**Kick-off: solar powered construction vehicle kit**

Our school and museum-shop customers want a building toy that shows what sunlight can do without batteries. We will make a kit from which a child of eight or older builds a four-wheeled rover with a radar on top. The child pushes the rover by hand; only the radar is powered.

Volume is 30,000 kits a year. Factory cost must stay under 9 US dollars a kit, with tooling written off over three years.

Targets:

- Built size, with anything adjustable in any position: at most 500 mm long, 220 mm wide and 300 mm high.
- Built mass: at most 500 g.
- Built and taken apart without tools, many times. No building joint may need more than 25 N to close. Those that carry the vehicle must hold a 15 N pull.
- A child pushes the rover with a hand resting on top of the frame: 20 N downward. It will also be picked up by whatever the hand meets.
- Electrical supply: 3 V and 0.45 W in full sun, with no battery. The radar must still run properly with the sun 30 degrees above the horizon.
- The radar's outermost edge stays under 3 m/s, and a finger there stops it with less than 0.5 N.
- Use on indoor floors and dry paving; storage on a sunny window sill, up to 60 °C.
- EN 71-1 and IEC 62115 apply.

We are a mid-sized toy maker. In house we have assembly lines, printing and decorating, ultrasonic welding, injection moulding, a small press shop and a tool room. Within a day's drive there are suppliers for sawn and turned wood, extruded profiles and tube, die casting, wire forms, rubber, turned parts, small motors, electronics and packaging.

Please come back with a layout, a piece list and the reasons behind both.

The designer's answer:

**A frame that holds its shape**

The hand on top sets the frame's load: 20 N, against a rover weight of about 4 N. If the hand rests over one axle, each wheel there carries about 11 N. The frame must do this with joints that a child can close with 25 N.

Wooden or plastic plates with screws need tools. Nodes and struts don't, so the question is which lattice. A cube has 8 nodes and 12 struts, while a pin-jointed body of 8 nodes needs 3 × 8 − 6 = 18. It is six short and folds. I take a lattice of triangles with two strut lengths, S and 1.414 S. Its rear cell has 6 nodes and 11 struts where 12 are needed, so the plugs' stiffness has little left to do there. The lighter front is four struts short; there the plugs have to carry bending, which I accept to save rods.

S follows from the length limit and from the struts. From nose to tail the rover is 3.54 S, plus 20 mm of ball in front and 52 mm of swinging solar panel behind. At 500 mm that gives S = 120 mm at most. The long rod is longer by 0.414 S, which I divide into three bays between collars, so that both rods share the same ends. The short rod has two bays, one for each of two panels that may share it. A clip 11.8 mm wide and a collar need 13.4 mm a bay, or S = 97 mm. The split ends, slotted 16.8 mm deep, need S = 101 mm. I choose 104 mm, near the low end, to save plastic. The long distance is then 147 mm and a bay 14.4 mm.

The frame has eleven balls, 18 short rods and 4 long ones. Clear panels clip on: three small, two large.

**One hole for everything**

Every direction in this lattice is a multiple of 45° from some axis of the ball. So the ball has 26 holes: one at each pole and three rings of eight. The hole is 7 mm, in a 2 mm wall. On a 30 mm ball the holes of the slanting rings would all but touch at the inner wall; on a 40 mm ball nearly 3 mm is left between them. Solid balls would weigh 35 g each, 390 g for eleven, so they are hollow.

A plain peg relies on its fit and loosens as it wears. I use two prongs with barbs that snap behind the wall. Each prong hangs on a hollow loop cupped to the ball; only the wheel axle has a round foot instead. The pair of loops is 18 mm wide, resists rocking and serves as a finger pad. I estimate 12 to 20 N to push a plug in, 20 N to pull out the lightest trim and about 30 N for a rod. The price is that two plugs 45° apart can't point their loops at each other; the child turns one of them.

**What 9 dollars allows**

Rods could be sawn from extruded tube with plugs pressed into the ends. That adds 44 pieces and 44 pressings to each kit. A moulded rod has both plugs in one shot, so I mould it in ABS, parted lengthwise, with pockets that leave a cross of thin webs.

At 30,000 kits a year moulding suits all the plastic, but each new mould has to earn its place. A ball is two identical halves, each with four tongues and four rebates, welded by ultrasound. The same half in grey closes the radar's dome. One dish mould runs red and green. The wheel axle has a 6 mm bore in its end, so a fifth axle serves as the solar mast. That leaves 23 moulded shapes for 96 mouldings.

**Wheels**

The wheels are 52 mm across, which leaves 6 mm under the axle balls. The stub axle is acetal with a 9 mm journal, on which the ABS rim runs with 0.3 mm of play. Greased or ball bearings would add cost for a toy pushed by hand. The wheel's middle is 18.75 mm from the ball, so 11 N puts 0.21 N m on the plug, which I expect to rock out at about 0.3 N m. A hand over one wheel puts 21 N on it, or 0.39 N m, which is too much.

A one-piece rim with two flanges would not leave a straight-pull mould. Two identical halves do, and close on the TPE tyre. A PP cap snaps into a groove in the axle.

**A radar that gives way to a finger**

The head carries two dishes, opposite each other for balance, on a 40 mm dome. Its edge sweeps a 55 mm radius. A flat 300-size motor turns at 3,500 rpm on 3 V. Driven directly, the edge could reach 20 m/s; through one 3:1 stage 6.7 m/s; through 9:1, at 390 rpm, 2.2 m/s. A single 9:1 pair at module 0.4 would need a 90-tooth wheel of 36 mm pitch diameter, as wide as the whole pod. Two stages of 10 and 30 teeth bring the output back in line with the motor, in 5.4 mm of height.

At 80% efficiency, the motor's 0.5 mN m becomes 3.6 mN m at the head, and the panel's whole current gives 7.2 mN m. The 30 g head rubs on its thrust face at a radius of about 3.4 mm, which takes 0.3 N × 0.3 × 3.4 mm = 0.3 mN m. A finger at the edge feels 7.2 mN m / 55 mm = 0.13 N.

Children will push the head, so the motor's shaft must not carry it. The last wheel is one piece with a 5.5 mm spindle that runs in a 9 mm high post on the pod's roof. The shaft ends free inside the spindle. An acetal hub under the dome rests on the post. If only one 7 g dish is fitted, it pulls with 0.3 N at full speed.

The motor's pinion and the last wheel are acetal. The cluster gear between them is PA6, so that unlike plastics mesh. The motor needs no screws: three ribs grip it, two pegs stop it turning, and a ring on the welded base backs it.

**Aiming at a low sun**

A panel lying flat gets sin 30° = 50% of a sun at 30°. Tilted by 45° it gets 97%. So the 70 × 55 mm panel sits on a ball joint on the mast, held by friction between two acetal jaws. It stands on the frame, as the motor does, so two loose leads join them without slip rings. Each lead is pinched in three slotted ribs at both ends, ahead of the solder. The laminate lies on foam tape with 0.5 mm of room all round; over 40 K the ABS case grows only about 0.2 mm more than the laminate.

**Building and repair**

The factory welds the balls, closes the rims on their tyres, and caps the wheels on their axles. The pod is filled upside down with the output gear, cluster gear and motor. The leads are soldered and pressed in, and the base is welded on. Then the dome is screwed to the spindle, and a pin covers the screw. The child builds the rear cell first, then the spine, front and nose, and adds panels, wheels, trim, pod and mast. Plugged pieces can be replaced singly, except the pod and the solar panel, which the soldered leads join; a failed motor means a new set of both.

**Check against the brief**

- Size: met. 440 × 185 × 256 mm, inside 500 × 220 × 300 mm, with the solar panel at its furthest reach.
- Mass: about 400 g by estimate, inside 500 g; to be weighed.
- Joint forces: to be tested. For the plugs I expect 20 N at most to close and 20 N at least to pull out, for a panel clip about 17 N each way (see picking up). Wear over many buildings is to be tested too.
- Hand on top: missed with the hand over one wheel (see wheels), so the axle's plug must hold firmer; the rest is to be tested. The front is held in shape by its plugs' bending, and I expect it to fold at about 28 N on the top front ball.
- Picking up: not met, and still to be tested. The weight is 4 N, but a joint that carries the vehicle must hold 15 N. So the panel clip's hook reaches 0.8 mm under the rod. With 0.35 mm, the jaw would press with 0.38 mm × 46 N/mm = 17 N at the hardest point; the rod's slope and a friction of 0.2 turn 0.59 of that into pull, and the clip would let go at about 10 N. With 0.8 mm the jaw is longer and softer but springs further: 0.74 mm × 33 N/mm = 24 N, and 0.69 of that is 17 N. Closing takes about as much, inside 25 N. More friction raises both, so both are to be tested. Lifted by the solar panel, the rover swings on the ball joint and may pull it apart and drop. Before release the solar case needs a strap to the frame that the child can hook on and off by hand and that goes taut before the leads do; it will limit how far the panel turns. It must hold 15 N and also the jerk as it catches the falling rover, which is to be tested. Where the strap hooks on, and how long it can be, has to be worked out over the panel's whole range. The model doesn't have the strap yet. Sideways pulls miss as well: 15 N makes 0.75 N m at the tip of a forward antenna and 0.4 N m at a wheel's outer face, 27 mm from the ball, where the plugs rock out at about 0.25 and 0.3 N m. The antenna must become shorter, and both plugs firmer.
- Supply: met, 3 V and 0.45 W, no battery.
- Sun at 30°: to be tested. The panel can be aimed to catch 97% of the light, but a low sun is weaker. If the sun stands beyond the head, the dishes shade the panel and the child must turn the rover.
- Floors and paving: to be tested where level. The nose touches steps over 6 mm and ramps over asin (6 / 147) = 2.3°, so it must be raised or the front axle moved forward.
- Radar edge: 2.2 m/s at 3 V. A lightly loaded panel gives more, and 4 V would mean 3 m/s, so the top speed is to be measured in full sun. Holding it takes 0.13 N, but the knock is harder: the two dishes alone carry ½ × 14 g × (1.07 m/s)² = 8 mJ, and a finger that gives way by less than 16 mm feels over 0.5 N. The head must turn slower or become lighter; the knock is then to be tested.
- 60 °C: the laminate has room to expand; creep of the sprung plugs is to be tested.
- EN 71-1 and IEC 62115: to be tested. Antenna tips end in 4 mm balls, and the panel's current is too small to need a fuse with the head held.
- Cost: not costed; this has to be done before release, with the moulds spread over 90,000 kits. The shared moulds, one-piece rods and screwless motor serve it.

Other weak spots stay open. The nose reaches 167 mm ahead of the front axle with 6 mm under it, so it touches on ramps. The swivel's friction will fall with wear, so a test must show how long it keeps its aim, and its ball pulls out at about 20 N, so the unit should be unplugged by its mast. Turning the panel round and round winds up the leads, which the strap must prevent. There is no switch; shade stops the motor.

design.py (build123d, millimetres) builds the pieces and their assembly, and ends with product, the parts list, where each made piece names the folder of its shop programs. Its other words: bodies: what moves as one, the first standing still; joins: how the copies of a body hold; joints: a tree, each at 0 in the pose drawn; holds_by: the pair that keeps a setting, or hand, or load; flexible: thin and springy; couples: gears, screws, belts and cables; rolls: how it runs on the floor; cables: drawn only; order: each copy with the way it comes from, and how far; show: about six seconds of the product at work; along: threaded on before the wire is fixed; in_place: wound, tied or threaded where it sits; yearly: how many are made in a year; spec: the ratings, loads, sizes and flows of such a product; drives: what moves each axis; tools: tool points with their payload; tolerances: datums, sizes and fits that matter, by piece. Part 1 of 2:

FILE: design.py
"""Solar radar rover, built from a ball-and-strut construction kit."""
import math

from build123d import *


DRAFT = 1
LEAD_IN = 0.4
EDGE_R = 0.8  # rounded edges of the wheels
PRESS = 0.25  # interference on the crush ribs of pressed-on pieces
PLAY = 0.2  # between mouldings that locate each other
SEAT_DRAFT = 0.6  # on ribs, journals and sockets
DIRECTOR_W, DIRECTOR_H = 0.6, 0.3  # energy director of an ultrasonic weld: a ridge that melts into the other piece

# Ball: a hole at each pole and three rings of eight
BALL_R, BALL_WALL = 20, 2
HOLE_D, HOLE_CHAMFER, RING_HOLES, RING_ANGLE = 7, 0.3, 8, 45
TONGUE_T, TONGUE_W, TONGUE_H = 0.9, 4, 1.2  # locates the halves for welding
SEAM_R, SEAM_ARC = 19.4, 20  # the energy director outside each tongue
SEAT = math.sqrt(BALL_R**2 - (HOLE_D / 2 + HOLE_CHAMFER) ** 2)  # from a ball's centre to a hole's outer edge
GRIP = SEAT - math.sqrt((BALL_R - BALL_WALL) ** 2 - (HOLE_D / 2) ** 2)  # length of a hole
RING_R = (SEAT - HOLE_CHAMFER) * math.sin(math.radians(RING_ANGLE))  # from the polar axis to the mouths of the slanting holes

# Plug: two barbed prongs, each on a spring loop (the axle's on a round foot); it mates with the ball's hole.
# Loops and feet are cupped to the ball, so that they bear on it out to their ends. A plug goes in with 12 to 20 N.
# It pulls out with about 30 N (trim 20, pod and axle 45), and rocks out at about 0.37 N m (trim 0.25, pod 0.5, axle 0.3).
NECK_D, BARB, BARB_LAND = 6.9, 1, 0.4
BARB_R, BARB_ANGLE = 3.2, 45  # a barb is rounder than the hole, so that its back slides on its middle and no corner locks
BARB_PRELOAD = 0.35  # the prongs stay sprung by this much, and their backs draw the loops tight on the ball
SHALLOW_BARB = 0.8  # on the shorter and stiffer prongs of pod, trim and axle
STEEP_ANGLE = 50  # on the slippery acetal axle
TIP_D, TIP_GAP, TIP_L, TIP_T = 6, 4, 5.5, 5.6
LOOP_W, LOOP_H, LOOP_T, LOOP_R, LOOP_HEEL_R, LOOP_WALL, LOOP_SLOT = 18, 5.2, 7, 2.4, 0.8, 2, 13
LOOP_TOP = BALL_R + LOOP_H - SEAT  # from the plug's shoulder
SLOT_W = 2

# Rods
SHORT = 104  # between ball centres
LONG = SHORT * math.sqrt(2)
BAY = (LONG - SHORT) / 3  # a long rod has three bays more than a short one
SHORT_BAYS, LONG_BAYS = 2, 5
ROD_D, COLLAR_D, COLLAR_T, COLLAR_RIM, COLLAR_R = 9.5, 14, 1.8, 1.4, 0.5
WEB_T, RIB_T, BAY_POCKETS = 1.6, 1.2, 3
ROD_SLOT = 16.8

# Clip-on panels
PANEL_T, CLIP_W, CLIP_LEAD, CLIP_FLARE = 1.6, 11.8, 2, 15
CLIP_PINCH, CLIP_BARB = 0.1, 0.8  # both jaws grip the rod; the outer one hooks under it, and springs off the mould's core
CLIP_LIP = math.sqrt((ROD_D / 2 - CLIP_PINCH) ** 2 - (ROD_D / 2 - CLIP_BARB) ** 2)  # below the rod's axis
CLIP_DEPTH = CLIP_LIP + CLIP_LEAD
CLIP_RIB_W, CLIP_RIB_L, CLIP_RIB_H = 1, 5, 0.6
SMALL_INSET, SMALL_R, SMALL_BORDER, FIELD_DEPTH, PIP_D = 7, 14, 5, 0.3, 10
LARGE_INSET, LARGE_R, LARGE_NOTCH_R, EYE_D = 9, 3.5, 23.5, 4

# Axle, which also serves as the solar mast; heights from its plug's shoulder
AXLE_D, AXLE_L = 9, 33.5
AXLE_SLOT = 13.5  # runs on through the collar, so that the prongs can spring
AXLE_FOOT_D, AXLE_FOOT_H, AXLE_WAIST_AT = 12, 2.5, 4.5  # its round foot bears on the ball
AXLE_COLLAR_D, AXLE_COLLAR_TOP = 13, 10.5
AXLE_POCKETS, AXLE_POCKET_L, AXLE_POCKET_PITCH, AXLE_POCKET_FIRST = 4, 3.6, 5, 13.5
AXLE_CORE_D = 8.3  # the first and the last row are shallow, to keep the prongs' roots and the bore's wall strong
AXLE_BORE_D, AXLE_BORE_L = 6, 7
AXLE_GROOVE_W, AXLE_LEAD_L = 2.4, 1  # the last row ends in a groove all round, for the cap
AXLE_GROOVE_TOP = AXLE_POCKET_FIRST + (AXLE_POCKETS - 1) * AXLE_POCKET_PITCH + AXLE_POCKET_L / 2

# Wheel
WHEEL_R, WHEEL_W, WHEEL_WALL = 26, 16, 1.6
WHEEL_PLAY, END_PLAY = 0.3, 0.5
FLANGE_R, FLANGE_T, RECESS_R, RECESS_DEPTH, BOSS_R = 22.8, 1.4, 19, 2, 10
TYRE_SEAT_R, TYRE_STRETCH, RIM_LEAN = 21.3, 0.6, 0.15
WHEEL_HOLES, WHEEL_HOLE_D, WHEEL_HOLE_R, WHEEL_TUBE_WALL = 6, 6.4, 13.8, 1.2
DOWEL_D, DOWEL_H, DOWEL_BOSS_D, DOWEL_R = 2, 2, 4, 18.7
TYRE_W = WHEEL_W - 2 * FLANGE_T
TREAD_BLOCKS, TREAD_DEPTH, GROOVE_W, TREAD_RIB, TYRE_CROWN = 30, 1.4, 2.2, 1.2, 0.7
CAP_AF, CAP_HEX_H, CAP_H = 15, 6.5, 11
CAP_BORE_D, CAP_RIBS, CAP_RIB_W, CAP_PRESS = 9.6, 6, 2.5, 0.2  # ribs in its bore grip the axle
CAP_BARB, CAP_BARB_LAND, CAP_BARB_BACK = 0.3, 1, 0.3  # a barb on each rib snaps for good into the axle's groove; its back slopes, to strip off the mould's core
CAP_CORE_D, CAP_CROWN = 6, 2.5
WHEEL_AT = AXLE_COLLAR_TOP + (END_PLAY + WHEEL_W) / 2
CAP_AT = AXLE_COLLAR_TOP + END_PLAY + WHEEL_W

# Dish, antenna and beacon
DISH_FLOOR_R, DISH_WALL = 16, 1.5
DISH_HOLE_D = 8.6  # the dish snaps under a square ledge above the antenna's loops
LEDGE_LEAN = 5  # above the ledge each prong has the radius of the dish's hole and leans in, so that it springs and the hole isn't stretched
DISH_CONE_R, DISH_CONE_H, DISH_R, DISH_H, DISH_LIP, DISH_LIP_R = 27.5, 17, 29, 24, 2.2, 0.5
TRIM_SHANK, TRIM_CONE, TRIM_SLOT, TRIM_BALL_D = 9.5, 17, 12.5, 4
SADDLE_D = 13  # the flat on the loops that a dish sits on
WHIP_ROOT_D, WHIP_TIP_D, ANTENNA_L, BEACON_L = 3.2, 1.8, 50, 18

# Motor: 300 size; origin on its front face
MOTOR_D, MOTOR_L, MOTOR_CAP, MOTOR_BOSS_D, MOTOR_BOSS_H, MOTOR_EDGE_R = 24.4, 12.3, 2.5, 6, 1.2, 0.9
MOTOR_TAB_X, MOTOR_TAB_W, MOTOR_TAB_T, MOTOR_TAB_L = 8.05, 2.44, 0.4, 2.5
MOTOR_HOLE_X, MOTOR_HOLE_D, MOTOR_HOLE_L = 8.5, 2, 3  # the holes in its front
SHAFT_D, SHAFT_L, SHAFT_IN = 2, 8, 2.1
CAPACITOR_D, CAPACITOR_T, CAPACITOR_Y, CAPACITOR_WIRE = 4, 2, 7.5, 0.5

# Gears: two like spur stages, 9 : 1, with the output in line with the motor; heights from the motor's front face.
# Teeth, pin and spindle run in silicone grease, under less than 1 N and at about 0.1 m/s.
MODULE, PRESSURE_ANGLE, PINION_TEETH, WHEEL_TEETH, SHIFT = 0.4, 20, 10, 30, 0.3
PINION_THINNING, WHEEL_THINNING = 0.03, 0.07  # together the backlash
GEAR_W, GEAR_GAP = 1.6, 0.4
PINION_PRESS, PINION_BORE_TOL = 0.06, 0.035  # the press alone carries the motor's torque, so the bore is held to plus or minus this
GEAR_PIN_D, GEAR_PLAY, CLUSTER_FOOT_D, CLUSTER_END_PLAY = 1.7, 0.15, 3.6, 0.3
GATE_POCKET_D, GATE_POCKET_DEPTH, GEAR_PIN_ROOT_R = 3.7, 0.5, 0.2  # in the roof, round the pin: room for the gate's mark on the cluster gear's end
STAGE_RATIO = WHEEL_TEETH / PINION_TEETH
GEAR_CENTRES = MODULE * (PINION_TEETH + WHEEL_TEETH) / 2
FIRST_STAGE = MOTOR_BOSS_H + PLAY
SECOND_STAGE = FIRST_STAGE + GEAR_W + GEAR_GAP
GEAR_ROOM = SECOND_STAGE + GEAR_W + GEAR_GAP

# Motor pod; heights from its plug's shoulder
POD_BOTTOM, POD_TOP, POD_D, POD_TOP_D, POD_EDGE_R, POD_WALL = 13.5, 37, 36, 33.5, 2.5, 1.6
POD_SLOT, POD_BELLY = 12.4, 0.8
POD_REBATE_D, POD_LEDGE, POD_BASE_T, POD_ROOF = 34, 1.1, 1.3, 1.8
MOTOR_PRESS, MOTOR_RIBS, MOTOR_RIB_L, MOTOR_STEP = 0.2, 3, 8, 2.5  # stepped ribs grip the motor and seat its front
PEG_D, PEG_L, PEG_POST_D = 1.4, 1, 2.6  # two pegs in the motor's holes keep it from turning
BACK_RING_D = 9.4  # on the base, behind the motor
BEARING_D, BEARING_H, BEARING_FOOT_R = 8.4, 9, 0.5  # the post on the roof in which the head's spindle runs
NOTCH_W, NOTCH_H = 3.4, 1.8  # the leads' way out; a key on the base closes it from below
POD_FLOOR = POD_BOTTOM + POD_BASE_T
ROOF_AT = POD_TOP - POD_ROOF
MOTOR_AT = ROOF_AT - GEAR_ROOM
BEARING_TOP = POD_TOP + BEARING_H

# Radar head
HUB_GAP, HUB_D, HUB_H, HUB_FLUTES, HUB_FLUTE_D = 0.8, 11.5, 3.6, 14, 0.8
HUB_BORE_D, HUB_WEB, HUB_PRESS = 8.9, 1.4, 0.1  # it covers the pod's post and runs on its top
SPINDLE_D, SPINDLE_CORE_D = 5.5, 2.7  # the motor's shaft ends free inside it
DRIVE_D, DRIVE_AF, DRIVE_L = 5.2, 4.6, 8  # the spindle's end, with two flats
SCREW_D, SCREW_L, SCREW_HEAD_D, SCREW_HEAD_H, SCREW_PILOT_D, SCREW_RECESS_W = 2.2, 6.5, 4.2, 1.8, 1.7, 0.5  # pan-head tapping screw
DOME_FLOOR, DOME_EDGE_R = 10, 1.5
DOME_WALL, DOME_TOWER_D = 1.6, 9.4
PIN_D, PIN_HEAD_D, PIN_HEAD_RIM, PIN_HEAD_H, PIN_TOP = 6.6, 14, 1, 2.8, 25.5
PIN_BORE_D, PIN_SOCKET_D, PIN_SOCKET_L, PIN_RIBS, PIN_RIB_W = 4.4, 6.7, 6, 4, 1.2  # it covers the screw; ribs in the dome's tower grip it
HUB_AT = POD_TOP + HUB_GAP
HUB_L = BEARING_TOP + HUB_WEB - HUB_AT
DOME_AT = HUB_AT + HUB_H + DOME_FLOOR
DRIVE_AT = BEARING_TOP - GEAR_GAP
SPINDLE_TOP = DRIVE_AT + DRIVE_L
PIN_FOOT = SPINDLE_TOP + DOME_WALL - DOME_AT  # the seat of the screw's head, from the dome's centre
PIN_FOOT_D = PIN_D - 2 * (PIN_TOP - PIN_HEAD_H - PIN_FOOT) * math.tan(math.radians(SEAT_DRAFT))

# Solar panel and its swivel; heights from the swivel's centre
SWIVEL_R, SWIVEL_WALL, SWIVEL_STEM_L, JAW_ANGLE, JAW_TOP, JAW_GAP, JAW_ROOT = 9, 1.6, 29, 12, 2.4, 12, 7.5
JAW_TAPER = 1  # the jaws thicken toward their roots
JAW_PINCH, SEAT_ANGLE, STEM_BORE_D = 0.35, 35, 6  # the seat has the ball's own radius; above it the jaws lean in, and draw the ball down: 20 N hold it in, and 0.08 N m keep its aim
SPIGOT_D, SPIGOT_L, SPIGOT_BORE_D, SPIGOT_RIBS, SPIGOT_RIB_W = 5.7, 6.5, 2.8, 6, 1  # its ribs grip in the mast
KNUCKLE_NECK_D, NECK_FLARE_D, NECK_FLARE_H = 8, 9.6, 1.5
KNUCKLE_FOOT, KNUCKLE_BORE_D, KNUCKLE_SPIGOT_D, KNUCKLE_SPIGOT_L, KNUCKLE_VENT_D = 6.3, 11, 6, 3, 3  # the spigot's end is welded to the floor of its socket
CASE_L, CASE_W, CASE_H, CASE_AT, CASE_WALL, CASE_R = 74, 59, 7, 16, 1.5, 2
CASE_NICK_L, CASE_NICK_W, CASE_NICK_DEPTH = 9, 0.7, 0.6  # in the rim, at the middle of each short side
CASE_RIB_X, CASE_RIB_Y, CASE_RIB_L = 22, 14, 5
TAPE_L, TAPE_W, TAPE_Y = 36, 10, 21  # foam tape holds the laminate and lets it expand
CASE_SLOT_L, CASE_SLOT_W, CASE_SLOT_X, CASE_SLOT_Y = 7, 4, -11, -6.5  # the leads' way out
SOLAR_L, SOLAR_W, SOLAR_R, SOLAR_BORDER, SOLAR_FINGERS, FINGER_W, BUS_W = 70, 55, 1.5, 2.5, 15, 0.5, 1.2
SOLAR_T, CELL_T, PAD_D, PAD_T, PAD_X = 2.5, 0.3, 5, 0.1, 25
CASE_FLOOR = CASE_AT + CASE_WALL
SOLAR_AT = CASE_AT + CASE_H - SOLAR_T

# Twin lead. Its strain relief: in each housing each lead is pressed into its own slot in three ribs, and the lid keeps it there.
LEAD_D, LEAD_BEND_R = 1.1, 3.5
SLEEVE_L, SLEEVE_WALL = 18, 0.3  # shrunk on to keep the pair together
CLAMP_SLOT, CLAMP_DEPTH, CLAMP_RIB_T = 0.8, 2, 1.4
POD_CLAMP_R, POD_CLAMP_ANGLES = 14.6, (30, 50, 70)  # along the wall, to each side of the notch
CASE_CLAMP_Y, CASE_CLAMP_W, CASE_CLAMP_PITCH = (-1, 2, 5), 7, 2.6

# How the pod, the head and the solar panel are set, and the swivel's range
POD_YAW, HEAD_YAW, PANEL_YAW, PANEL_PITCH = 120, 16, 66, -7
SWIVEL_TILT = 45


def turned(points):
    """The half section of a round feature, from (radius, height) corners."""
    with BuildSketch(Plane.XZ) as section:
        Polygon(*points, align=None)
    return section.sketch


def lead_in(d, z, way):
    """The section of the chamfer at a bore's mouth; way is the direction in which the bore runs on."""
    return turned([(0, z), (d / 2 + LEAD_IN, z), (d / 2, z + way * LEAD_IN), (0, z + way * LEAD_IN)])


def crush_ribs(bore_d, grip_d, count, width):
    """The section of the ribs that narrow a bore to grip_d."""
    with BuildSketch() as ribs:
        with PolarLocations(bore_d / 2, count):
            Rectangle(bore_d - grip_d + width / 2, width)
        Circle(grip_d / 2, mode=Mode.SUBTRACT)
    return ribs.sketch


def clamp_slot():
    """The section of a slot that pinches one lead: its flared mouth lies on the X axis, and it runs toward +y."""
    half = CLAMP_SLOT / 2
    with BuildSketch() as slot:
        Polygon((-half - PLAY, 0), (half + PLAY, 0), (half, LEAD_IN), (half, CLAMP_DEPTH), (-half, CLAMP_DEPTH), (-half, LEAD_IN), align=None)
    return slot.sketch


def director(radius, z, middle, arc):
    """An energy director that stands down from the height z: arc degrees of a ring, about the direction middle."""
    with BuildPart() as ridge:
        revolve(Rot(0, 0, middle - arc / 2) * turned([(radius - DIRECTOR_W / 2, z), (radius, z - DIRECTOR_H), (radius + DIRECTOR_W / 2, z)]), Axis.Z, arc)
    return ridge.part


def gear(teeth, shift, thinning):
    """The outline of an involute spur gear, with a tooth on +x."""
    pitch, pressure = MODULE * teeth / 2, math.radians(PRESSURE_ANGLE)
    base, root, tip = pitch * math.cos(pressure), pitch + MODULE * (shift - 1.25), pitch + MODULE * (shift + 1)
    half = (MODULE * (math.pi / 2 + 2 * shift * math.tan(pressure)) - thinning) / (2 * pitch) + math.tan(pressure) - pressure
    rolls = [k / 4 * math.sqrt((tip / base) ** 2 - 1) for k in range(5)]
    flank = [Vector(base * math.hypot(1, roll), 0).rotate(Axis.Z, math.degrees(half - roll + math.atan(roll))) for roll in rolls]
    with BuildSketch() as tooth:
        with BuildLine():
            Spline(*flank)
            Line(flank[-1], (flank[-1].X, 0))
            Line(flank[0], (0, 0))
            mirror(about=Plane.XZ)
        make_face()
        Circle(root - MODULE, mode=Mode.SUBTRACT)
    with BuildSketch() as outline:
        Circle(root)
        with PolarLocations(0, teeth):
            add(tooth.sketch)
    return outline.sketch


def pinion():
    return gear(PINION_TEETH, SHIFT, PINION_THINNING)


def gear_wheel():
    return gear(WHEEL_TEETH, -SHIFT, WHEEL_THINNING)


def drive_end(play=0):
    """The section of the spindle's end, and of its socket in the dome."""
    with BuildSketch() as section:
        Circle((DRIVE_D + play) / 2)
        Rectangle(2 * DRIVE_D, DRIVE_AF + play, mode=Mode.INTERSECT)
    return section.sketch


def narrowed(d, length):
    """The radius of a round of diameter d after that length of draft."""
    return d / 2 - length * math.tan(math.radians(SEAT_DRAFT))


def prongs(barb=BARB, angle=BARB_ANGLE, width=TIP_T):
    """A plug's prongs before they are slotted: shoulder on z = 0, tips toward -z, barbs along X. Their backs lean by angle from the axis."""
    tip, reach, slope = GRIP + TIP_L, NECK_D / 2 + barb + 0.02, math.tan(math.radians(angle))
    start, crest = GRIP - (BARB_PRELOAD + LEAD_IN) / slope, GRIP + (barb - BARB_PRELOAD) / slope
    with BuildPart() as pair:
        for x, z in ((-LEAD_IN, -start), (barb, -crest), (barb, -tip - 1)):
            with BuildSketch(Plane.XY.offset(z)):
                with Locations((NECK_D / 2 - BARB_R + x, 0)):
                    Circle(BARB_R)
        loft(ruled=True)
        Cylinder(NECK_D / 2, 2 * tip + 1)
        revolve(turned([(0, LOOP_WALL), (reach, LOOP_WALL), (reach, -crest - BARB_LAND), (TIP_D / 2, -tip), (0, -tip)]), Axis.Z, mode=Mode.INTERSECT)
        with Locations((SLOT_W / 4, 0, 0)):
            Box(LOOP_W, width, 4 * tip, align=(Align.MIN, Align.CENTER, Align.CENTER), mode=Mode.INTERSECT)
        mirror(about=Plane.YZ)
    return pair.part


def ball_under_plug():
    """The section of a ball at a plug's shoulder: round, and flat across the hole's mouth."""
    with BuildSketch() as ball:
        with Locations((0, -SEAT)):
            Circle(BALL_R)
        Rectangle(2 * BALL_R, BALL_R, align=(Align.CENTER, Align.MIN), mode=Mode.SUBTRACT)
    return ball.sketch


def looped_plug(shank=0, barb=BARB):
    """The prongs on their loops, which lie along X and follow the ball, with a shank up to that height."""
    pair, ball, root = prongs(barb), ball_under_plug(), LOOP_TOP - LOOP_WALL / 2
    with BuildPart() as plug:
        with BuildSketch(Plane.XZ) as loops:
            with Locations((0, -SEAT)):
                Circle(BALL_R + LOOP_H)
            Rectangle(LOOP_W, 4 * LOOP_H, mode=Mode.INTERSECT)
            add(ball, mode=Mode.SUBTRACT)
            fillet(loops.vertices().group_by(Axis.Y)[-1], LOOP_R)
            fillet(loops.vertices().group_by(Axis.Y)[0], LOOP_HEEL_R)
        extrude(amount=LOOP_T / 2, taper=DRAFT)
        mirror(about=Plane.XZ)
        add(pair)
        if shank:
            with BuildSketch(Plane.XY.offset(root)):
                Circle(ROD_D / 2)
                Rectangle(LOOP_W, LOOP_T, mode=Mode.INTERSECT)
            extrude(amount=shank - root)
    return plug.part


def slot_section(depth):
    """The slot that parts the prongs. It widens toward the tips, which leaves them room to close."""
    tip, root = GRIP + TIP_L + LEAD_IN, SLOT_W / 2
    with BuildSketch(Plane.XZ) as section:
        Polygon((-TIP_GAP / 2, -tip), (TIP_GAP / 2, -tip), (root, 0), (root, depth), (-root, depth), (-root, 0), align=None)
        fillet(section.vertices().group_by(Axis.Y)[-1], 0.8 * root)
    return section.sketch


def plug_slots(depth):
    """The cross-shaped slot that parts the prongs and opens the loops, narrowest at the parting plane."""
    section, middle, gap = slot_section(depth), BALL_R + LOOP_H / 2, LOOP_H - 2 * LOOP_WALL
    spread = math.degrees(math.asin((LOOP_SLOT - gap) / 2 / middle))
    with BuildPart() as slots:
        extrude(section, COLLAR_D / 2, taper=-DRAFT)
        with BuildSketch(Plane.XZ):
            with BuildLine() as arc:
                CenterArc((0, -SEAT), middle, 90 - spread, 2 * spread)
            SlotArc(arc.wire(), gap)
        extrude(amount=ROD_D / 2, taper=-DRAFT)
        mirror(about=Plane.XZ)
    return slots.part


def pockets(length):
    """Four coring pockets round z = 0, which leave a cross of webs."""
    with BuildPart() as cutter:
        with BuildSketch(Plane.XZ.offset(WEB_T / 2)):
            with GridLocations(WEB_T + ROD_D / 2, 0, 2, 1):
                Rectangle(ROD_D / 2, length)
        extrude(amount=ROD_D / 2, taper=-DRAFT)
        mirror(about=Plane.XZ)
    return cutter.part


def collar(d):
    """The section of a collar about z = 0: it thins toward a rounded rim, for draft."""
    with BuildSketch(Plane.XZ) as section:
        Polygon((0, -COLLAR_T / 2 - 0.1), (d / 2, -COLLAR_RIM / 2), (d / 2, COLLAR_RIM / 2), (0, COLLAR_T / 2 + 0.1), align=None)
        fillet(section.vertices().group_by(Axis.X)[-1], COLLAR_R)
    return section.sketch


def rod(span, bays):
    half, ribbed = span / 2 - SEAT, bays * BAY
    pitch = (BAY - COLLAR_T + RIB_T) / BAY_POCKETS
    ends = [Pos(0, 0, -half), Rot(0, 180, 0) * Pos(0, 0, -half)]
    with BuildPart() as ring:
        revolve(collar(COLLAR_D), Axis.Z)
    plug, slots, cores = looped_plug(half - ribbed / 2), plug_slots(ROD_SLOT), pockets(pitch - RIB_T - 0.2)
    with BuildPart() as strut:
        Cylinder(ROD_D / 2, ribbed)
        with Locations(*[(0, 0, (bay + 0.5) * BAY - ribbed / 2 + (k - (BAY_POCKETS - 1) / 2) * pitch) for bay in range(bays) for k in range(BAY_POCKETS)]):
            add(cores, mode=Mode.SUBTRACT)
        with Locations(*[(0, 0, k * BAY - ribbed / 2) for k in range(bays + 1)]):
            add(ring.part)
        with Locations(*ends):
            add(plug)
            add(slots, mode=Mode.SUBTRACT)
    return strut.part


def make_short_rod():
    return rod(SHORT, SHORT_BAYS)


def make_long_rod():
    return rod(LONG, LONG_BAYS)


def radial(tilt, turn):
    """A place at a ball's centre whose z points out through one of its holes."""
    return Rot(0, 0, turn) * Rot(0, tilt, 0)


def ring_of_holes(tilt):
    return [radial(tilt, k * 360 / RING_HOLES) for k in range(RING_HOLES)]


def hole_pin():
    """The room of one chamfered hole, on the z axis of a ball."""
    inner, outer = BALL_R - 2 * BALL_WALL, SEAT + HOLE_CHAMFER
    with BuildPart() as pin:
        revolve(turned([(0, inner), (HOLE_D / 2, inner), (HOLE_D / 2, SEAT - HOLE_CHAMFER), (HOLE_D / 2 + 2 * HOLE_CHAMFER, outer), (0, BALL_R + HOLE_CHAMFER)]), Axis.Z)
    return pin.part


def seam_keys(first, play, z):
    """Four arcs of the shell's inner edge, on every second land between the holes of the seam."""
    inner = BALL_R - BALL_WALL
    with BuildPart() as keys:
        with BuildSketch(Plane.XY.offset(z)):
            with PolarLocations(inner, RING_HOLES // 2, first):
                Rectangle(2 * BALL_WALL, TONGUE_W + 2 * play)
            Circle(inner + TONGUE_T + play, mode=Mode.INTERSECT)
            Circle(inner - play, mode=Mode.SUBTRACT)
        extrude(amount=TONGUE_H + 2 * play)
    return keys.part


def add_seam(shell):
    """Gives a half shell its eight half holes, four tongues and four rebates. Each tongue has an energy director beside it, so that all eight lands of a pair weld."""
    land, pin = 180 / RING_HOLES, hole_pin()
    tongues, rebates, ridge = seam_keys(land, 0, -TONGUE_H), seam_keys(-land, PLAY / 2, 0), director(SEAM_R, 0, land, SEAM_ARC)
    with BuildPart() as half:
        add(shell)
        with Locations(*ring_of_holes(90)):
            add(pin, mode=Mode.SUBTRACT)
        add(tongues)
        add(rebates, mode=Mode.SUBTRACT)
        with PolarLocations(0, RING_HOLES // 2):
            add(ridge)
    return half.part


def make_ball_half():
    pin = hole_pin()
    with BuildPart() as shell:
        with BuildSketch(Plane.XZ):
            Circle(BALL_R)
            Circle(BALL_R - BALL_WALL, mode=Mode.SUBTRACT)
            Rectangle(BALL_R, BALL_R, align=Align.MIN, mode=Mode.INTERSECT)
        revolve(axis=Axis.Z)
        with Locations(radial(0, 0), *ring_of_holes(RING_ANGLE)):
            add(pin, mode=Mode.SUBTRACT)
        with BuildSketch():  # the slanting holes are eased on the inside, so that the core draws straight out
            with PolarLocations(RING_R, RING_HOLES):
                Ellipse(0.9 * HOLE_D / 2 * math.cos(math.radians(RING_ANGLE)), HOLE_D / 2 - 0.03)
            Circle(math.hypot(RING_R, HOLE_D / 2), mode=Mode.INTERSECT)
        extrude(amount=BALL_R, mode=Mode.SUBTRACT)
    return add_seam(shell.part)


def make_dome_base():
    """Built like a ball half, with its floor toward +z. Its tower takes the hub, the spindle's end, the screw and the dome pin."""
    inside, hub_end, tower_end = DOME_FLOOR - DOME_WALL, DOME_AT - HUB_AT - HUB_L, -PIN_FOOT - PIN_SOCKET_L
    hub_seat, ribs = narrowed(HUB_D - HUB_PRESS, HUB_H), crush_ribs(PIN_SOCKET_D, PIN_FOOT_D - PLAY / 2, PIN_RIBS, PIN_RIB_W)
    socket = drive_end(PLAY / 2)
    with BuildPart() as shell:
        with BuildSketch(Plane.XZ) as section:
            Circle(BALL_R)
            Rectangle(BALL_R + 1, DOME_FLOOR, align=Align.MIN, mode=Mode.INTERSECT)
            fillet(section.vertices().group_by(Axis.Y)[-1].sort_by(Axis.X)[-1], DOME_EDGE_R)
        revolve(axis=Axis.Z)
        with BuildSketch(Plane.XZ):
            Circle(BALL_R - BALL_WALL)
            Rectangle(BALL_R, inside, align=Align.MIN, mode=Mode.INTERSECT)
        revolve(axis=Axis.Z, mode=Mode.SUBTRACT)
        boss, step = hub_seat + DOME_WALL, hub_end - DOME_WALL  # the tower
        revolve(turned([(0, inside), (boss, inside), (narrowed(2 * boss, inside - step), step), (DOME_TOWER_D / 2, step), (narrowed(DOME_TOWER_D, step - tower_end), tower_end), (0, tower_end)]), Axis.Z)
        revolve(turned([(0, DOME_FLOOR), (hub_seat, DOME_FLOOR), (narrowed(2 * hub_seat, HUB_L - HUB_H), hub_end), (0, hub_end)]), Axis.Z, mode=Mode.SUBTRACT)
        revolve(lead_in(2 * hub_seat, DOME_FLOOR, -1), Axis.Z, mode=Mode.SUBTRACT)
        extrude(Pos(0, 0, DOME_AT - DRIVE_AT) * socket, DRIVE_L, dir=(0, 0, -1), taper=SEAT_DRAFT, mode=Mode.SUBTRACT)
        revolve(lead_in(DRIVE_AF, hub_end, -1), Axis.Z, mode=Mode.SUBTRACT)
        with Locations((0, 0, DOME_AT - SPINDLE_TOP)):  # room for the gate's mark on the spindle's end
            Box(DRIVE_AF, RIB_T, 2 * PLAY, mode=Mode.SUBTRACT)
        Cylinder((SCREW_D + PLAY) / 2, 2 * DOME_FLOOR, mode=Mode.SUBTRACT)
        revolve(turned([(0, tower_end), (PIN_SOCKET_D / 2, tower_end), (narrowed(PIN_SOCKET_D, PIN_SOCKET_L), -PIN_FOOT), (0, -PIN_FOOT)]), Axis.Z, mode=Mode.SUBTRACT)
        extrude(Pos(0, 0, tower_end) * ribs, PIN_SOCKET_L)
        revolve(lead_in(PIN_FOOT_D, tower_end, 1), Axis.Z, mode=Mode.SUBTRACT)
    return add_seam(shell.part)


def make_dome_pin():
    """Heights from the dome's centre."""
    under = PIN_TOP - PIN_HEAD_H
    with BuildPart() as pin:
        with BuildSketch(Plane.XZ):
            with BuildLine():
                Polyline((0, PIN_TOP), (0, PIN_FOOT), (PIN_FOOT_D / 2, PIN_FOOT), (PIN_D / 2, under), (PIN_HEAD_D / 2, under), (PIN_HEAD_D / 2, under + PIN_HEAD_RIM))
                TangentArc((0, PIN_TOP), (PIN_HEAD_D / 2, under + PIN_HEAD_RIM), tangent=(1, 0))
            make_face()
        revolve(axis=Axis.Z)
        bore, step = PIN_BORE_D / 2, PIN_FOOT + SCREW_HEAD_H
        revolve(turned([(0, PIN_FOOT), (bore, PIN_FOOT), (bore - 0.05, step), (bore - 0.4, step + 1), (bore - 0.6, under), (0, under)]), Axis.Z, mode=Mode.SUBTRACT)
    return pin.part


def make_hub():
    """The dome's thrust bearing: a fluted cap that is pressed into the dome and rests on the pod's post."""
    depth = HUB_L - HUB_WEB
    with BuildPart() as hub:
        with BuildSketch():
            Circle(HUB_D / 2)
            with PolarLocations(HUB_D / 2, HUB_FLUTES, 180 / HUB_FLUTES):
                Circle(HUB_FLUTE_D / 2, mode=Mode.SUBTRACT)
        extrude(amount=HUB_L, taper=SEAT_DRAFT)
        revolve(turned([(0, 0), (HUB_BORE_D / 2, 0), (narrowed(HUB_BORE_D, depth), depth), (0, depth)]), Axis.Z, mode=Mode.SUBTRACT)
        Cylinder(SPINDLE_D / 2, 2 * HUB_L, mode=Mode.SUBTRACT)
    return hub.part


def make_dome_screw():
    radius, head = SCREW_D / 2, SCREW_HEAD_D / 2
    with BuildPart() as screw:
        revolve(turned([(0, SCREW_HEAD_H), (2 / 3 * head, SCREW_HEAD_H), (head, 0.6 * SCREW_HEAD_H), (head, 0), (radius, 0), (radius, 0.8 * SCREW_D - SCREW_L), (0.2, -SCREW_L), (0, -SCREW_L)]), Axis.Z)
        with BuildSketch(Plane.XY.offset(SCREW_HEAD_H)):
            Rectangle(SCREW_D, SCREW_RECESS_W)
            Rectangle(SCREW_RECESS_W, SCREW_D)
        extrude(amount=-SCREW_HEAD_H / 2, mode=Mode.SUBTRACT)
    return screw.part


def make_motor_pinion():
    """Heights from the motor's front face."""
    teeth, bore = pinion(), SHAFT_D - PINION_PRESS
    with BuildPart() as wheel:
        extrude(Pos(0, 0, FIRST_STAGE) * teeth, GEAR_W + PLAY / 2)
        Cylinder(bore / 2, 2 * GEAR_ROOM, mode=Mode.SUBTRACT)
        chamfer(wheel.edges().filter_by(GeomType.CIRCLE).sort_by(SortBy.RADIUS)[:2].sort_by(Axis.Z)[0], PLAY / 2)
    return wheel.part


def make_cluster_gear():
    """A wheel and a pinion in one; its foot stands on the motor's front face."""
    large, small = gear_wheel(), pinion()
    with BuildPart() as cluster:
        extrude(Pos(0, 0, FIRST_STAGE) * large, GEAR_W)
        extrude(Pos(0, 0, FIRST_STAGE + GEAR_W) * small, GEAR_ROOM - CLUSTER_END_PLAY - FIRST_STAGE - GEAR_W)
        Cylinder(CLUSTER_FOOT_D / 2, FIRST_STAGE, align=(Align.CENTER, Align.CENTER, Align.MIN))
        Cylinder((GEAR_PIN_D + GEAR_PLAY) / 2, 2 * GEAR_ROOM, mode=Mode.SUBTRACT)
    return cluster.part


def make_output_gear():
    """The last wheel with the head's spindle; heights as for the pod. A pull on the dome bears on the pod's roof through the wheel."""
    teeth, end, under = gear_wheel(), drive_end(), MOTOR_AT + SECOND_STAGE
    top, pilot_end = under + GEAR_W, SPINDLE_TOP - SCREW_L
    with BuildPart() as spindle:
        extrude(Pos(0, 0, under) * teeth, GEAR_W)
        revolve(turned([(0, top), (SPINDLE_D / 2, top), (narrowed(SPINDLE_D, DRIVE_AT - top), DRIVE_AT), (0, DRIVE_AT)]), Axis.Z)
        extrude(Pos(0, 0, DRIVE_AT) * end, DRIVE_L, taper=SEAT_DRAFT)
        revolve(turned([(DRIVE_AF / 2 - PLAY, SPINDLE_TOP), (DRIVE_D, SPINDLE_TOP), (DRIVE_D, SPINDLE_TOP - DRIVE_D)]), Axis.Z, mode=Mode.SUBTRACT)
        revolve(turned([(0, under), (SPINDLE_CORE_D / 2, under), (narrowed(SPINDLE_CORE_D, pilot_end - under), pilot_end), (SCREW_PILOT_D / 2, pilot_end), (SCREW_PILOT_D / 2, SPINDLE_TOP), (0, SPINDLE_TOP)]), Axis.Z, mode=Mode.SUBTRACT)
        revolve(lead_in(SCREW_PILOT_D - PLAY, SPINDLE_TOP, -1), Axis.Z, mode=Mode.SUBTRACT)
    return spindle.part


def clip(inset):
    """A C-clip round the X axis, open toward -z, with the strap that joins it to a plate at +y.
    The inner jaw is straight. The outer one has the barb, and widens toward its tip, so that the mould's cavity frees it first."""
    inner, outer = ROD_D / 2, ROD_D / 2 + PANEL_T
    bore, mouth = inner - CLIP_PINCH, inner - CLIP_BARB
    flare, lean = CLIP_LEAD * math.tan(math.radians(CLIP_FLARE)), CLIP_DEPTH * math.tan(math.radians(2 * DRAFT))
    with BuildPart() as hook:
        with BuildSketch(Plane.YZ):
            Circle(outer)
            Polygon((0, 0), (outer, 0), (outer + 0.1, inner), (inset + 1, inner), (inset + 1, outer), (0, outer), align=None)
            Polygon((-outer, 0), (-outer - lean, -CLIP_DEPTH), (outer - lean, -CLIP_DEPTH), (outer, 0), align=None)
            Circle(bore, mode=Mode.SUBTRACT)
            Polygon((-mouth, -CLIP_LIP), (-mouth - flare, -CLIP_DEPTH), (bore + flare, -CLIP_DEPTH), (bore + lean / 2, -CLIP_LIP), (bore, 0), (0, 0), align=None, mode=Mode.SUBTRACT)
            with Locations((0, -CLIP_DEPTH)):
                Rectangle(4 * outer, outer, align=(Align.CENTER, Align.MAX), mode=Mode.SUBTRACT)
        extrude(amount=CLIP_W / 2, both=True)
        with BuildSketch(Plane.XY):  # the ends lean in from the rod's axis, for draft
            Rectangle(CLIP_W, 4 * inset)
        extrude(amount=outer + 1, both=True, taper=DRAFT, mode=Mode.INTERSECT)
        with BuildSketch(Plane.XY.offset(outer)):
            with Locations((0, inset)):
                with GridLocations(CLIP_W - CLIP_RIB_W - 0.6, 0, 2, 1):
                    SlotOverall(2 * CLIP_RIB_L, CLIP_RIB_W, rotation=90)
        extrude(amount=CLIP_RIB_H)
    return hook.part


def clip_places(corners, shifts):
    """One clip on each side of a triangle of ball centres, shifted from the side's middle."""
    sides = zip(corners, corners[1:] + corners[:1])
    return [Location(Plane((Vector(a) + Vector(b)) / 2, x_dir=Vector(b) - Vector(a), z_dir=(0, 0, 1))) * Pos(shift, 0, 0) for (a, b), shift in zip(sides, shifts)]


SMALL_CORNERS = [(0, 0), (SHORT, 0), (SHORT / 2, SHORT * math.sqrt(3) / 2)]
LARGE_CORNERS = [(0, 0), (LONG, 0), (LONG / 2, LONG / 2)]
SMALL_CLIPS = clip_places(SMALL_CORNERS, [BAY / 2] * 3)
LARGE_CLIPS = clip_places(LARGE_CORNERS, [BAY, BAY / 2, BAY / 2])


def inset_triangle(corners, inset, radius):
    with BuildSketch() as outline:
        Polygon(*corners, align=None)
        offset(amount=-inset, kind=Kind.INTERSECTION)
        fillet(outline.vertices(), radius)
    return outline.sketch


def make_small_panel():
    """The rods' axes lie in z = 0."""
    top, hook = ROD_D / 2 + PANEL_T, clip(SMALL_INSET)
    plate, field = inset_triangle(SMALL_CORNERS, SMALL_INSET, SMALL_R), inset_triangle(SMALL_CORNERS, SMALL_INSET + SMALL_BORDER, SMALL_R - SMALL_BORDER)
    with BuildPart() as panel:
        extrude(Pos(0, 0, ROD_D / 2) * plate, PANEL_T)
        with Locations(*SMALL_CLIPS):
            add(hook)
        with BuildSketch(Plane.XY.offset(top)):
            add(field)
            with Locations(field.center()):
                Circle(PIP_D / 2, mode=Mode.SUBTRACT)
        extrude(amount=-FIELD_DEPTH, mode=Mode.SUBTRACT)
    return panel.part


def make_large_panel():
    """The rods' axes lie in z = 0, the long rod along X."""
    top, hook = ROD_D / 2 + PANEL_T, clip(LARGE_INSET)
    plate = inset_triangle(LARGE_CORNERS, LARGE_INSET, LARGE_R)
    eye = LARGE_INSET + LARGE_R
    eye_x = eye / math.tan(math.radians(22.5))
    with BuildPart() as panel:
        with BuildSketch(Plane.XY.offset(ROD_D / 2)):
            add(plate)
            with Locations(LARGE_CORNERS[2]):
                Circle(LARGE_NOTCH_R, mode=Mode.SUBTRACT)
        extrude(amount=PANEL_T)
        with Locations(*LARGE_CLIPS):
            add(hook)
        with Locations((eye_x, eye, top), (LONG - eye_x, eye, top)):
            Cylinder(EYE_D / 2, 2 * FIELD_DEPTH, mode=Mode.SUBTRACT)
    return panel.part


def make_axle():
    """Its foot is cupped to the ball along X, where the barbs lie, and its neck fills the hole along Y."""
    collar_at, foot, journal = AXLE_COLLAR_TOP - COLLAR_T / 2, AXLE_FOOT_D / 2, AXLE_D / 2
    pair, slot, cores, ball = prongs(SHALLOW_BARB, STEEP_ANGLE, 2 * NECK_D), slot_section(AXLE_SLOT), pockets(AXLE_POCKET_L), ball_under_plug()
    rows = [(0, 0, AXLE_POCKET_FIRST + k * AXLE_POCKET_PITCH) for k in range(AXLE_POCKETS)]
    with BuildPart() as axle:
        revolve(turned([(0, -AXLE_FOOT_H), (foot, -AXLE_FOOT_H), (foot, AXLE_FOOT_H), (journal, AXLE_WAIST_AT),
                        (journal, AXLE_L - AXLE_LEAD_L), (journal - LEAD_IN, AXLE_L), (0, AXLE_L)]), Axis.Z)
        extrude(Plane.XZ * ball, AXLE_FOOT_D, both=True, mode=Mode.SUBTRACT)
        revolve(Pos(0, 0, collar_at) * collar(AXLE_COLLAR_D), Axis.Z)
        with Locations(*rows):
            add(cores, mode=Mode.SUBTRACT)
        with Locations(rows[0], rows[-1]):
            Cylinder(AXLE_CORE_D / 2, AXLE_POCKET_PITCH)
        groove, edge = AXLE_CORE_D / 2, AXLE_GROOVE_TOP  # for the cap's barbs
        revolve(turned([(groove, edge), (AXLE_D, edge), (AXLE_D, edge - AXLE_GROOVE_W), (groove, edge - AXLE_GROOVE_W)]), Axis.Z, mode=Mode.SUBTRACT)
        add(pair)
        extrude(slot, AXLE_COLLAR_D, both=True, taper=-SEAT_DRAFT, mode=Mode.SUBTRACT)
        with Locations((0, 0, AXLE_L)):
            Cylinder(AXLE_BORE_D / 2, 2 * AXLE_BORE_L, mode=Mode.SUBTRACT)
        revolve(lead_in(AXLE_BORE_D, AXLE_L, -1), Axis.Z, mode=Mode.SUBTRACT)
    return axle.part


def make_rim_half():
    """Two of these, welded face to face on z = 0, trap the tyre between their flanges."""
    face, bore, lean = WHEEL_W / 2, (AXLE_D + WHEEL_PLAY) / 2, RIM_LEAN
    web, under, barrel = face - RECESS_DEPTH, face - RECESS_DEPTH - WHEEL_WALL, TYRE_SEAT_R - WHEEL_WALL
    ridges = [director(radius, 0, 90, 170) for radius in (bore + WHEEL_WALL / 2, TYRE_SEAT_R - WHEEL_WALL / 2)]
    with BuildPart() as rim:
        with BuildSketch(Plane.XZ) as section:
            Polygon((bore, 0), (bore + WHEEL_WALL - lean, 0), (bore + WHEEL_WALL, face - WHEEL_WALL), (BOSS_R - WHEEL_WALL, face - WHEEL_WALL), (BOSS_R - WHEEL_WALL + lean, under),
                    (barrel, under), (barrel + lean, 0), (TYRE_SEAT_R - lean, 0), (TYRE_SEAT_R, face - FLANGE_T), (FLANGE_R, face - FLANGE_T), (FLANGE_R, face),
                    (RECESS_R, face), (RECESS_R - EDGE_R, web), (BOSS_R + 0.5, web), (BOSS_R, face), (bore + lean, face), align=None)
            fillet([v for v in section.vertices().group_by(Axis.Y)[-1] if v.X > BOSS_R - WHEEL_WALL], EDGE_R)
        revolve(axis=Axis.Z)
        with BuildSketch():
            with PolarLocations(WHEEL_HOLE_R, WHEEL_HOLES):
                Circle(WHEEL_HOLE_D / 2 + WHEEL_TUBE_WALL)
            with GridLocations(0, 2 * DOWEL_R, 1, 2):
                Circle(DOWEL_BOSS_D / 2)
        extrude(amount=under + 0.2, taper=-DRAFT)
        with BuildSketch():
            with PolarLocations(WHEEL_HOLE_R, WHEEL_HOLES):
                Circle(WHEEL_HOLE_D / 2)
        extrude(amount=face, taper=-DRAFT, mode=Mode.SUBTRACT)
        with Locations((0, DOWEL_R, 0)):  # a dowel and its hole
            Cylinder(DOWEL_D / 2, 2 * DOWEL_H)
        chamfer(rim.edges().group_by(Axis.Z)[0], LEAD_IN)
        with Locations((0, -DOWEL_R, 0)):
            Cylinder((DOWEL_D + PLAY) / 2, 2 * under - 1, mode=Mode.SUBTRACT)
        add(ridges)  # half way round hub and barrel; the other rim half brings the rest
    return rim.part


def make_tyre():
    half, bore = TYRE_W / 2, TYRE_SEAT_R - TYRE_STRETCH
    with BuildPart() as tyre:
        with BuildSketch(Plane.XZ) as section:
            with BuildLine():
                Polyline((WHEEL_R - TYRE_CROWN, half), (bore, half), (bore, -half), (WHEEL_R - TYRE_CROWN, -half))
                ThreePointArc((WHEEL_R - TYRE_CROWN, -half), (WHEEL_R, 0), (WHEEL_R - TYRE_CROWN, half))
            make_face()
            fillet(section.vertices().group_by(Axis.X)[-1], EDGE_R)
        revolve(axis=Axis.Z)
        for side, stagger in ((1, 0), (-1, 180 / TREAD_BLOCKS)):
            with BuildSketch(Plane.XY.offset(side * TREAD_RIB / 2)):
                with PolarLocations(WHEEL_R, TREAD_BLOCKS, stagger + 90 / TREAD_BLOCKS):
                    Rectangle(2 * TREAD_DEPTH, GROOVE_W)
            extrude(amount=side * half, mode=Mode.SUBTRACT)
    return tyre.part


def make_wheel_cap():
    grip, barb, ledge, depth = (AXLE_D - CAP_PRESS) / 2, AXLE_D / 2 - CAP_BARB, AXLE_GROOVE_TOP - CAP_AT - CAP_BARB_BACK, AXLE_L - CAP_AT
    corner, ribs = CAP_AF / math.sqrt(3), crush_ribs(CAP_BORE_D, 2 * barb - PLAY, CAP_RIBS, CAP_RIB_W)
    with BuildPart() as cap:
        with BuildSketch():
            RegularPolygon(corner, 6)
        extrude(amount=CAP_H, taper=2 * DRAFT)
        with BuildSketch(Plane.XZ) as section:
            with BuildLine():
                Polyline((0, CAP_H), (0, 0), (corner + 1, 0), (corner + 1, CAP_HEX_H - 2), (CAP_AF / 2 - 0.5, CAP_HEX_H))
                TangentArc((0, CAP_H), (CAP_AF / 2 - 0.5, CAP_HEX_H), tangent=(1, 0))
            make_face()
        revolve(axis=Axis.Z, mode=Mode.INTERSECT)
        with BuildSketch():
            Circle(CAP_BORE_D / 2)
        extrude(amount=depth, taper=DRAFT, mode=Mode.SUBTRACT)
        extrude(ribs, depth)
        revolve(turned([(0, 0), (grip + PLAY, 0), (barb, ledge - CAP_BARB_LAND), (barb, ledge), (grip, ledge + CAP_BARB_BACK), (grip, depth - AXLE_LEAD_L), (AXLE_D / 2 - LEAD_IN, depth), (0, depth)]), Axis.Z, mode=Mode.SUBTRACT)
        revolve(turned([(0, depth), (CAP_CORE_D / 2, depth), (CAP_CORE_D / 4, CAP_H - CAP_CROWN), (0, CAP_H - CAP_CROWN)]), Axis.Z, mode=Mode.SUBTRACT)
    return cap.part


def make_dish():
    slope = math.atan2(DISH_CONE_R - DISH_FLOOR_R, DISH_CONE_H)
    lean = (DISH_H - DISH_CONE_H) * math.tan(math.radians(2 * DRAFT))
    inner_floor = DISH_FLOOR_R + DISH_WALL * math.tan(slope) - DISH_WALL / math.cos(slope)
    mouth = DISH_R - DISH_LIP
    knee = DISH_WALL + (mouth - lean - inner_floor) / math.tan(slope)
    with BuildPart() as dish:
        with BuildSketch(Plane.XZ) as section:
            Polygon((DISH_HOLE_D / 2, 0), (DISH_FLOOR_R, 0), (DISH_CONE_R, DISH_CONE_H), (DISH_R - lean, DISH_CONE_H + 0.5), (DISH_R, DISH_H),
                    (mouth, DISH_H), (mouth - lean, knee), (inner_floor, DISH_WALL), (DISH_HOLE_D / 2, DISH_WALL), align=None)
            fillet(section.vertices().group_by(Axis.Y)[-1], DISH_LIP_R)
            fillet(section.vertices().group_by(Axis.Y)[0].sort_by(Axis.X)[-1], DISH_WALL)
            fillet(section.vertices().sort_by_distance((inner_floor, DISH_WALL))[0], DISH_WALL / 2)
        revolve(axis=Axis.Z)
    return dish.part


def trim(length):
    """A plug with a saddle and a groove for a dish, a cone and a ball tip."""
    root, ledge, groove = LOOP_TOP - LOOP_WALL / 2, LOOP_TOP + DISH_WALL + PLAY / 2, (DISH_HOLE_D - PLAY / 2) / 2
    plug, slots = looped_plug(barb=SHALLOW_BARB), plug_slots(TRIM_SLOT)
    with BuildPart() as whip:
        with BuildSketch(Plane.XY.offset(ledge)):
            SlotOverall(ROD_D, DISH_HOLE_D)
        extrude(amount=TRIM_CONE - ledge, taper=LEDGE_LEAN)
        revolve(turned([(ROD_D / 2, TRIM_SHANK), (ROD_D / 2, TRIM_CONE), (WHIP_ROOT_D / 2, TRIM_CONE)]), Axis.Z, mode=Mode.SUBTRACT)
        revolve(turned([(0, root), (SADDLE_D / 2, root), (SADDLE_D / 2, LOOP_TOP), (groove, LOOP_TOP), (groove, ledge),
                        (WHIP_ROOT_D / 2, TRIM_CONE), (WHIP_TIP_D / 2, length), (0, length)]), Axis.Z)
        Box(LOOP_W, LOOP_T, 4 * length, mode=Mode.INTERSECT)
        with Locations((0, 0, length)):
            Sphere(TRIM_BALL_D / 2)
        add(plug)
        add(slots, mode=Mode.SUBTRACT)
    return whip.part


def make_antenna():
    return trim(ANTENNA_L)


def make_beacon():
    return trim(BEACON_L)

def make_pod_cup():
    """Housing and gearbox in one. The leads leave toward +y, and the cluster gear's pin stands toward -y."""
    inner, ledge, wall = POD_TOP_D / 2 - POD_WALL, POD_REBATE_D / 2 - POD_LEDGE, (POD_D + POD_TOP_D) / 4 - POD_WALL / 2
    bore, seat, free = SPINDLE_D + GEAR_PLAY, (MOTOR_D - MOTOR_PRESS) / 2, MOTOR_D / 2 + LEAD_IN
    rib_end, slot, ridge = MOTOR_AT - MOTOR_RIB_L, clamp_slot(), director(ledge + POD_LEDGE / 2 - PLAY / 4, POD_FLOOR, 270, 340)
    with BuildPart() as cup:
        with BuildSketch(Plane.XZ) as section:
            Polygon((POD_REBATE_D / 2, POD_BOTTOM), (POD_D / 2, POD_BOTTOM), (POD_TOP_D / 2, POD_TOP), (BEARING_D / 2, POD_TOP), (narrowed(BEARING_D, BEARING_H), BEARING_TOP),
                    (narrowed(bore, BEARING_TOP - ROOF_AT), BEARING_TOP), (bore / 2, ROOF_AT), (inner, ROOF_AT), (ledge, POD_FLOOR), (POD_REBATE_D / 2, POD_FLOOR), align=None)
            for corner, radius in (((POD_TOP_D / 2, POD_TOP), POD_EDGE_R), ((inner, ROOF_AT), POD_EDGE_R - POD_WALL), ((BEARING_D / 2, POD_TOP), BEARING_FOOT_R)):
                fillet(section.vertices().sort_by_distance(corner)[0], radius)
            for corner in ((POD_REBATE_D / 2, POD_BOTTOM), (bore / 2, ROOF_AT), (BEARING_D / 2, BEARING_TOP)):
                chamfer(section.vertices().sort_by_distance(corner)[0], 0.3)
        revolve(axis=Axis.Z)
        with BuildPart() as motor_ribs:
            with BuildSketch(Plane.XY.offset(ROOF_AT)):
                with PolarLocations(seat - MOTOR_STEP, MOTOR_RIBS, 90):
                    Rectangle(wall - seat + MOTOR_STEP - PLAY, CLAMP_RIB_T, align=(Align.MIN, Align.CENTER))
            extrude(amount=ROOF_AT - rib_end, dir=(0, 0, -1), taper=SEAT_DRAFT)
            revolve(turned([(0, MOTOR_AT), (seat, MOTOR_AT), (seat, rib_end + MOTOR_STEP), (free, rib_end), (0, rib_end)]), Axis.Z, mode=Mode.SUBTRACT)
        with BuildPart() as clamp_ribs:
            with BuildSketch(Plane.XY.offset(ROOF_AT)):
                with Locations(*[Rot(0, 0, 90 + side * angle) * Pos(free - PLAY, 0) for angle in POD_CLAMP_ANGLES for side in (1, -1)]):
                    Rectangle(wall - free, CLAMP_RIB_T, align=(Align.MIN, Align.CENTER))
            extrude(amount=ROOF_AT - POD_FLOOR - PLAY, dir=(0, 0, -1), taper=SEAT_DRAFT)
            revolve(Pos(POD_CLAMP_R, 0, POD_FLOOR + PLAY) * (Plane.XZ * slot), Axis.Z, mode=Mode.SUBTRACT)
        with Locations((-MOTOR_HOLE_X, 0, MOTOR_AT), (MOTOR_HOLE_X, 0, MOTOR_AT)):
            Cone(narrowed(PEG_POST_D, GEAR_ROOM), PEG_POST_D / 2, GEAR_ROOM, align=(Align.CENTER, Align.CENTER, Align.MIN))
            Cone(PEG_D / 2 - PLAY, PEG_D / 2, PEG_L, align=(Align.CENTER, Align.CENTER, Align.MAX))
        with Locations((0, -GEAR_CENTRES, ROOF_AT)):
            pin = Cylinder(GEAR_PIN_D / 2, GEAR_ROOM - PLAY, align=(Align.CENTER, Align.CENTER, Align.MAX))
        chamfer(cup.edges().filter_by(GeomType.CIRCLE).sort_by_distance(pin.faces().sort_by(Axis.Z)[0].center())[0], LEAD_IN)
        with BuildSketch(Plane.XZ.offset(GEAR_CENTRES)) as pocket:
            with Locations((GEAR_PIN_D / 2, ROOF_AT)):
                Rectangle((GATE_POCKET_D - GEAR_PIN_D) / 2, GATE_POCKET_DEPTH, align=Align.MIN)
            fillet(pocket.vertices().group_by(Axis.Y)[-1], GEAR_PIN_ROOT_R)
        revolve(axis=Axis((0, -GEAR_CENTRES, 0), (0, 0, 1)), mode=Mode.SUBTRACT)
        with Locations((0, POD_D / 2, POD_BOTTOM)):
            Box(NOTCH_W, 4 * POD_WALL, 2 * (POD_BASE_T + NOTCH_H), mode=Mode.SUBTRACT)
        add(ridge)
    return cup.part


def make_pod_base():
    rim, back = (POD_REBATE_D - PLAY) / 2, MOTOR_AT - MOTOR_L - PLAY / 2
    plug, slots = looped_plug(POD_BOTTOM, SHALLOW_BARB), plug_slots(POD_SLOT)
    with BuildPart() as base:
        revolve(turned([(0, POD_BOTTOM - POD_BELLY), (rim, POD_BOTTOM), (rim, POD_FLOOR), (0, POD_FLOOR)]), Axis.Z)
        add(plug)
        add(slots, mode=Mode.SUBTRACT)
        with BuildSketch(Plane.XY.offset(POD_FLOOR)):  # backs the motor
            Circle(BACK_RING_D / 2)
            Circle(MOTOR_BOSS_D / 2 + LEAD_IN, mode=Mode.SUBTRACT)
        extrude(amount=back - POD_FLOOR)
        with BuildSketch(Plane.XY.offset(POD_BOTTOM)):  # the key in the cup's notch
            with Locations((0, POD_D / 2 - PLAY)):
                Rectangle(NOTCH_W - PLAY, POD_WALL, align=(Align.CENTER, Align.MAX))
        extrude(amount=POD_BASE_T)
    return base.part


def make_motor():
    down = Align.CENTER, Align.CENTER, Align.MAX
    with BuildPart() as motor:
        Cylinder(MOTOR_D / 2, MOTOR_L - MOTOR_CAP, align=down)
        fillet(motor.edges().group_by(Axis.Z)[-1], MOTOR_EDGE_R)
        Cylinder(MOTOR_D / 2 - 0.5, MOTOR_L, align=down)
        Cylinder(MOTOR_BOSS_D / 2, 2 * MOTOR_BOSS_H)
        Cylinder(SHAFT_D / 2 + 0.02, 2 * SHAFT_IN + 0.2, mode=Mode.SUBTRACT)
        with Locations((0, 0, -MOTOR_L)):
            Cylinder(MOTOR_BOSS_D / 2, MOTOR_TAB_L / 2, align=down)
            with GridLocations(2 * MOTOR_TAB_X, 0, 2, 1):
                Box(MOTOR_TAB_T, MOTOR_TAB_W, MOTOR_TAB_L, align=down)
        with GridLocations(2 * MOTOR_HOLE_X, 0, 2, 1):
            Cylinder(MOTOR_HOLE_D / 2, 2 * MOTOR_HOLE_L, mode=Mode.SUBTRACT)
    return motor.part


def make_motor_shaft():
    with BuildPart() as shaft:
        with Locations((0, 0, -SHAFT_IN)):
            Cylinder(SHAFT_D / 2, SHAFT_L + SHAFT_IN, align=(Align.CENTER, Align.CENTER, Align.MIN))
        chamfer(shaft.edges().group_by(Axis.Z)[-1], 0.2)
    return shaft.part


def make_capacitor():
    """In the motor's coordinates: its wires lie against the inner faces of the terminals."""
    x, z = MOTOR_TAB_X - (MOTOR_TAB_T + CAPACITOR_WIRE) / 2, -MOTOR_L - MOTOR_TAB_L / 2
    with BuildPart() as capacitor:
        with BuildLine() as wire:
            FilletPolyline((-x, MOTOR_TAB_W / 2, z), (-x, -CAPACITOR_Y, z), (x, -CAPACITOR_Y, z), (x, MOTOR_TAB_W / 2, z), radius=1.5)
        with BuildSketch(Plane(wire.line @ 0, z_dir=wire.line % 0)):
            Circle(CAPACITOR_WIRE / 2)
        sweep(path=wire.line)
        with Locations((0, -CAPACITOR_Y, z)):
            Cylinder(CAPACITOR_D / 2, CAPACITOR_T)
    return capacitor.part


def jaw_gap():
    """The U that parts the swivel's two jaws."""
    with BuildSketch(Plane.XZ) as gap:
        Polygon((-JAW_GAP / 2 + 0.5, -JAW_ROOT), (JAW_GAP / 2 - 0.5, -JAW_ROOT), (JAW_GAP / 2 + 0.5, SWIVEL_R), (-JAW_GAP / 2 - 0.5, SWIVEL_R), align=None)
        fillet(gap.vertices().group_by(Axis.Y)[0], JAW_GAP / 3)
    return gap.sketch


def make_swivel_cup():
    """Two jaws that close over the knuckle, on a hollow stem whose spigot goes into the mast. Above the equator their outsides rise straight, for the mould."""
    outer, lip = SWIVEL_R - JAW_PINCH + SWIVEL_WALL, Vector(SWIVEL_R - JAW_PINCH, 0).rotate(Axis.Z, JAW_ANGLE)
    foot, spigot, end = -SWIVEL_STEM_L, SPIGOT_D / 2, -SWIVEL_STEM_L - SPIGOT_L
    lean, gap = (SWIVEL_STEM_L - SWIVEL_R) * math.tan(math.radians(DRAFT)), jaw_gap()
    with BuildPart() as cup:
        with BuildSketch(Plane.XZ):
            with BuildLine():
                seat = CenterArc((0, 0), SWIVEL_R, -90, 90 - SEAT_ANGLE)
                ThreePointArc(seat @ 1, (SWIVEL_R - 0.8 * JAW_PINCH, 0), lip)
                Polyline(lip, (SWIVEL_R, JAW_TOP), (outer + JAW_TOP * math.tan(math.radians(2 * DRAFT)), JAW_TOP), (outer, -JAW_TAPER))
                CenterArc((0, -JAW_TAPER), outer, 0, -90)
                Line((0, -JAW_TAPER - outer), (0, -SWIVEL_R))
            make_face()
            Polygon((0, -SWIVEL_R), (0, end), (spigot - LEAD_IN, end), (spigot, end + LEAD_IN), (spigot, foot), (AXLE_D / 2 - lean / 2, foot), (AXLE_D / 2 + lean / 2, -SWIVEL_R), align=None)
            Polygon((0, 0), (0, end), (SPIGOT_BORE_D / 2 - 0.1, end), (SPIGOT_BORE_D / 2, foot + SWIVEL_WALL), (STEM_BORE_D / 2 - lean, foot + SWIVEL_WALL), (STEM_BORE_D / 2 + lean / 2, 0), align=None, mode=Mode.SUBTRACT)
        revolve(axis=Axis.Z)
        extrude(gap, 2 * outer, both=True, mode=Mode.SUBTRACT)
        with BuildSketch(Plane.XY.offset(foot)):
            with PolarLocations(spigot, SPIGOT_RIBS):
                Rectangle(1, SPIGOT_RIB_W)
            Circle((AXLE_BORE_D + PRESS) / 2, mode=Mode.INTERSECT)
        extrude(amount=2 * LEAD_IN - SPIGOT_L)
    return cup.part
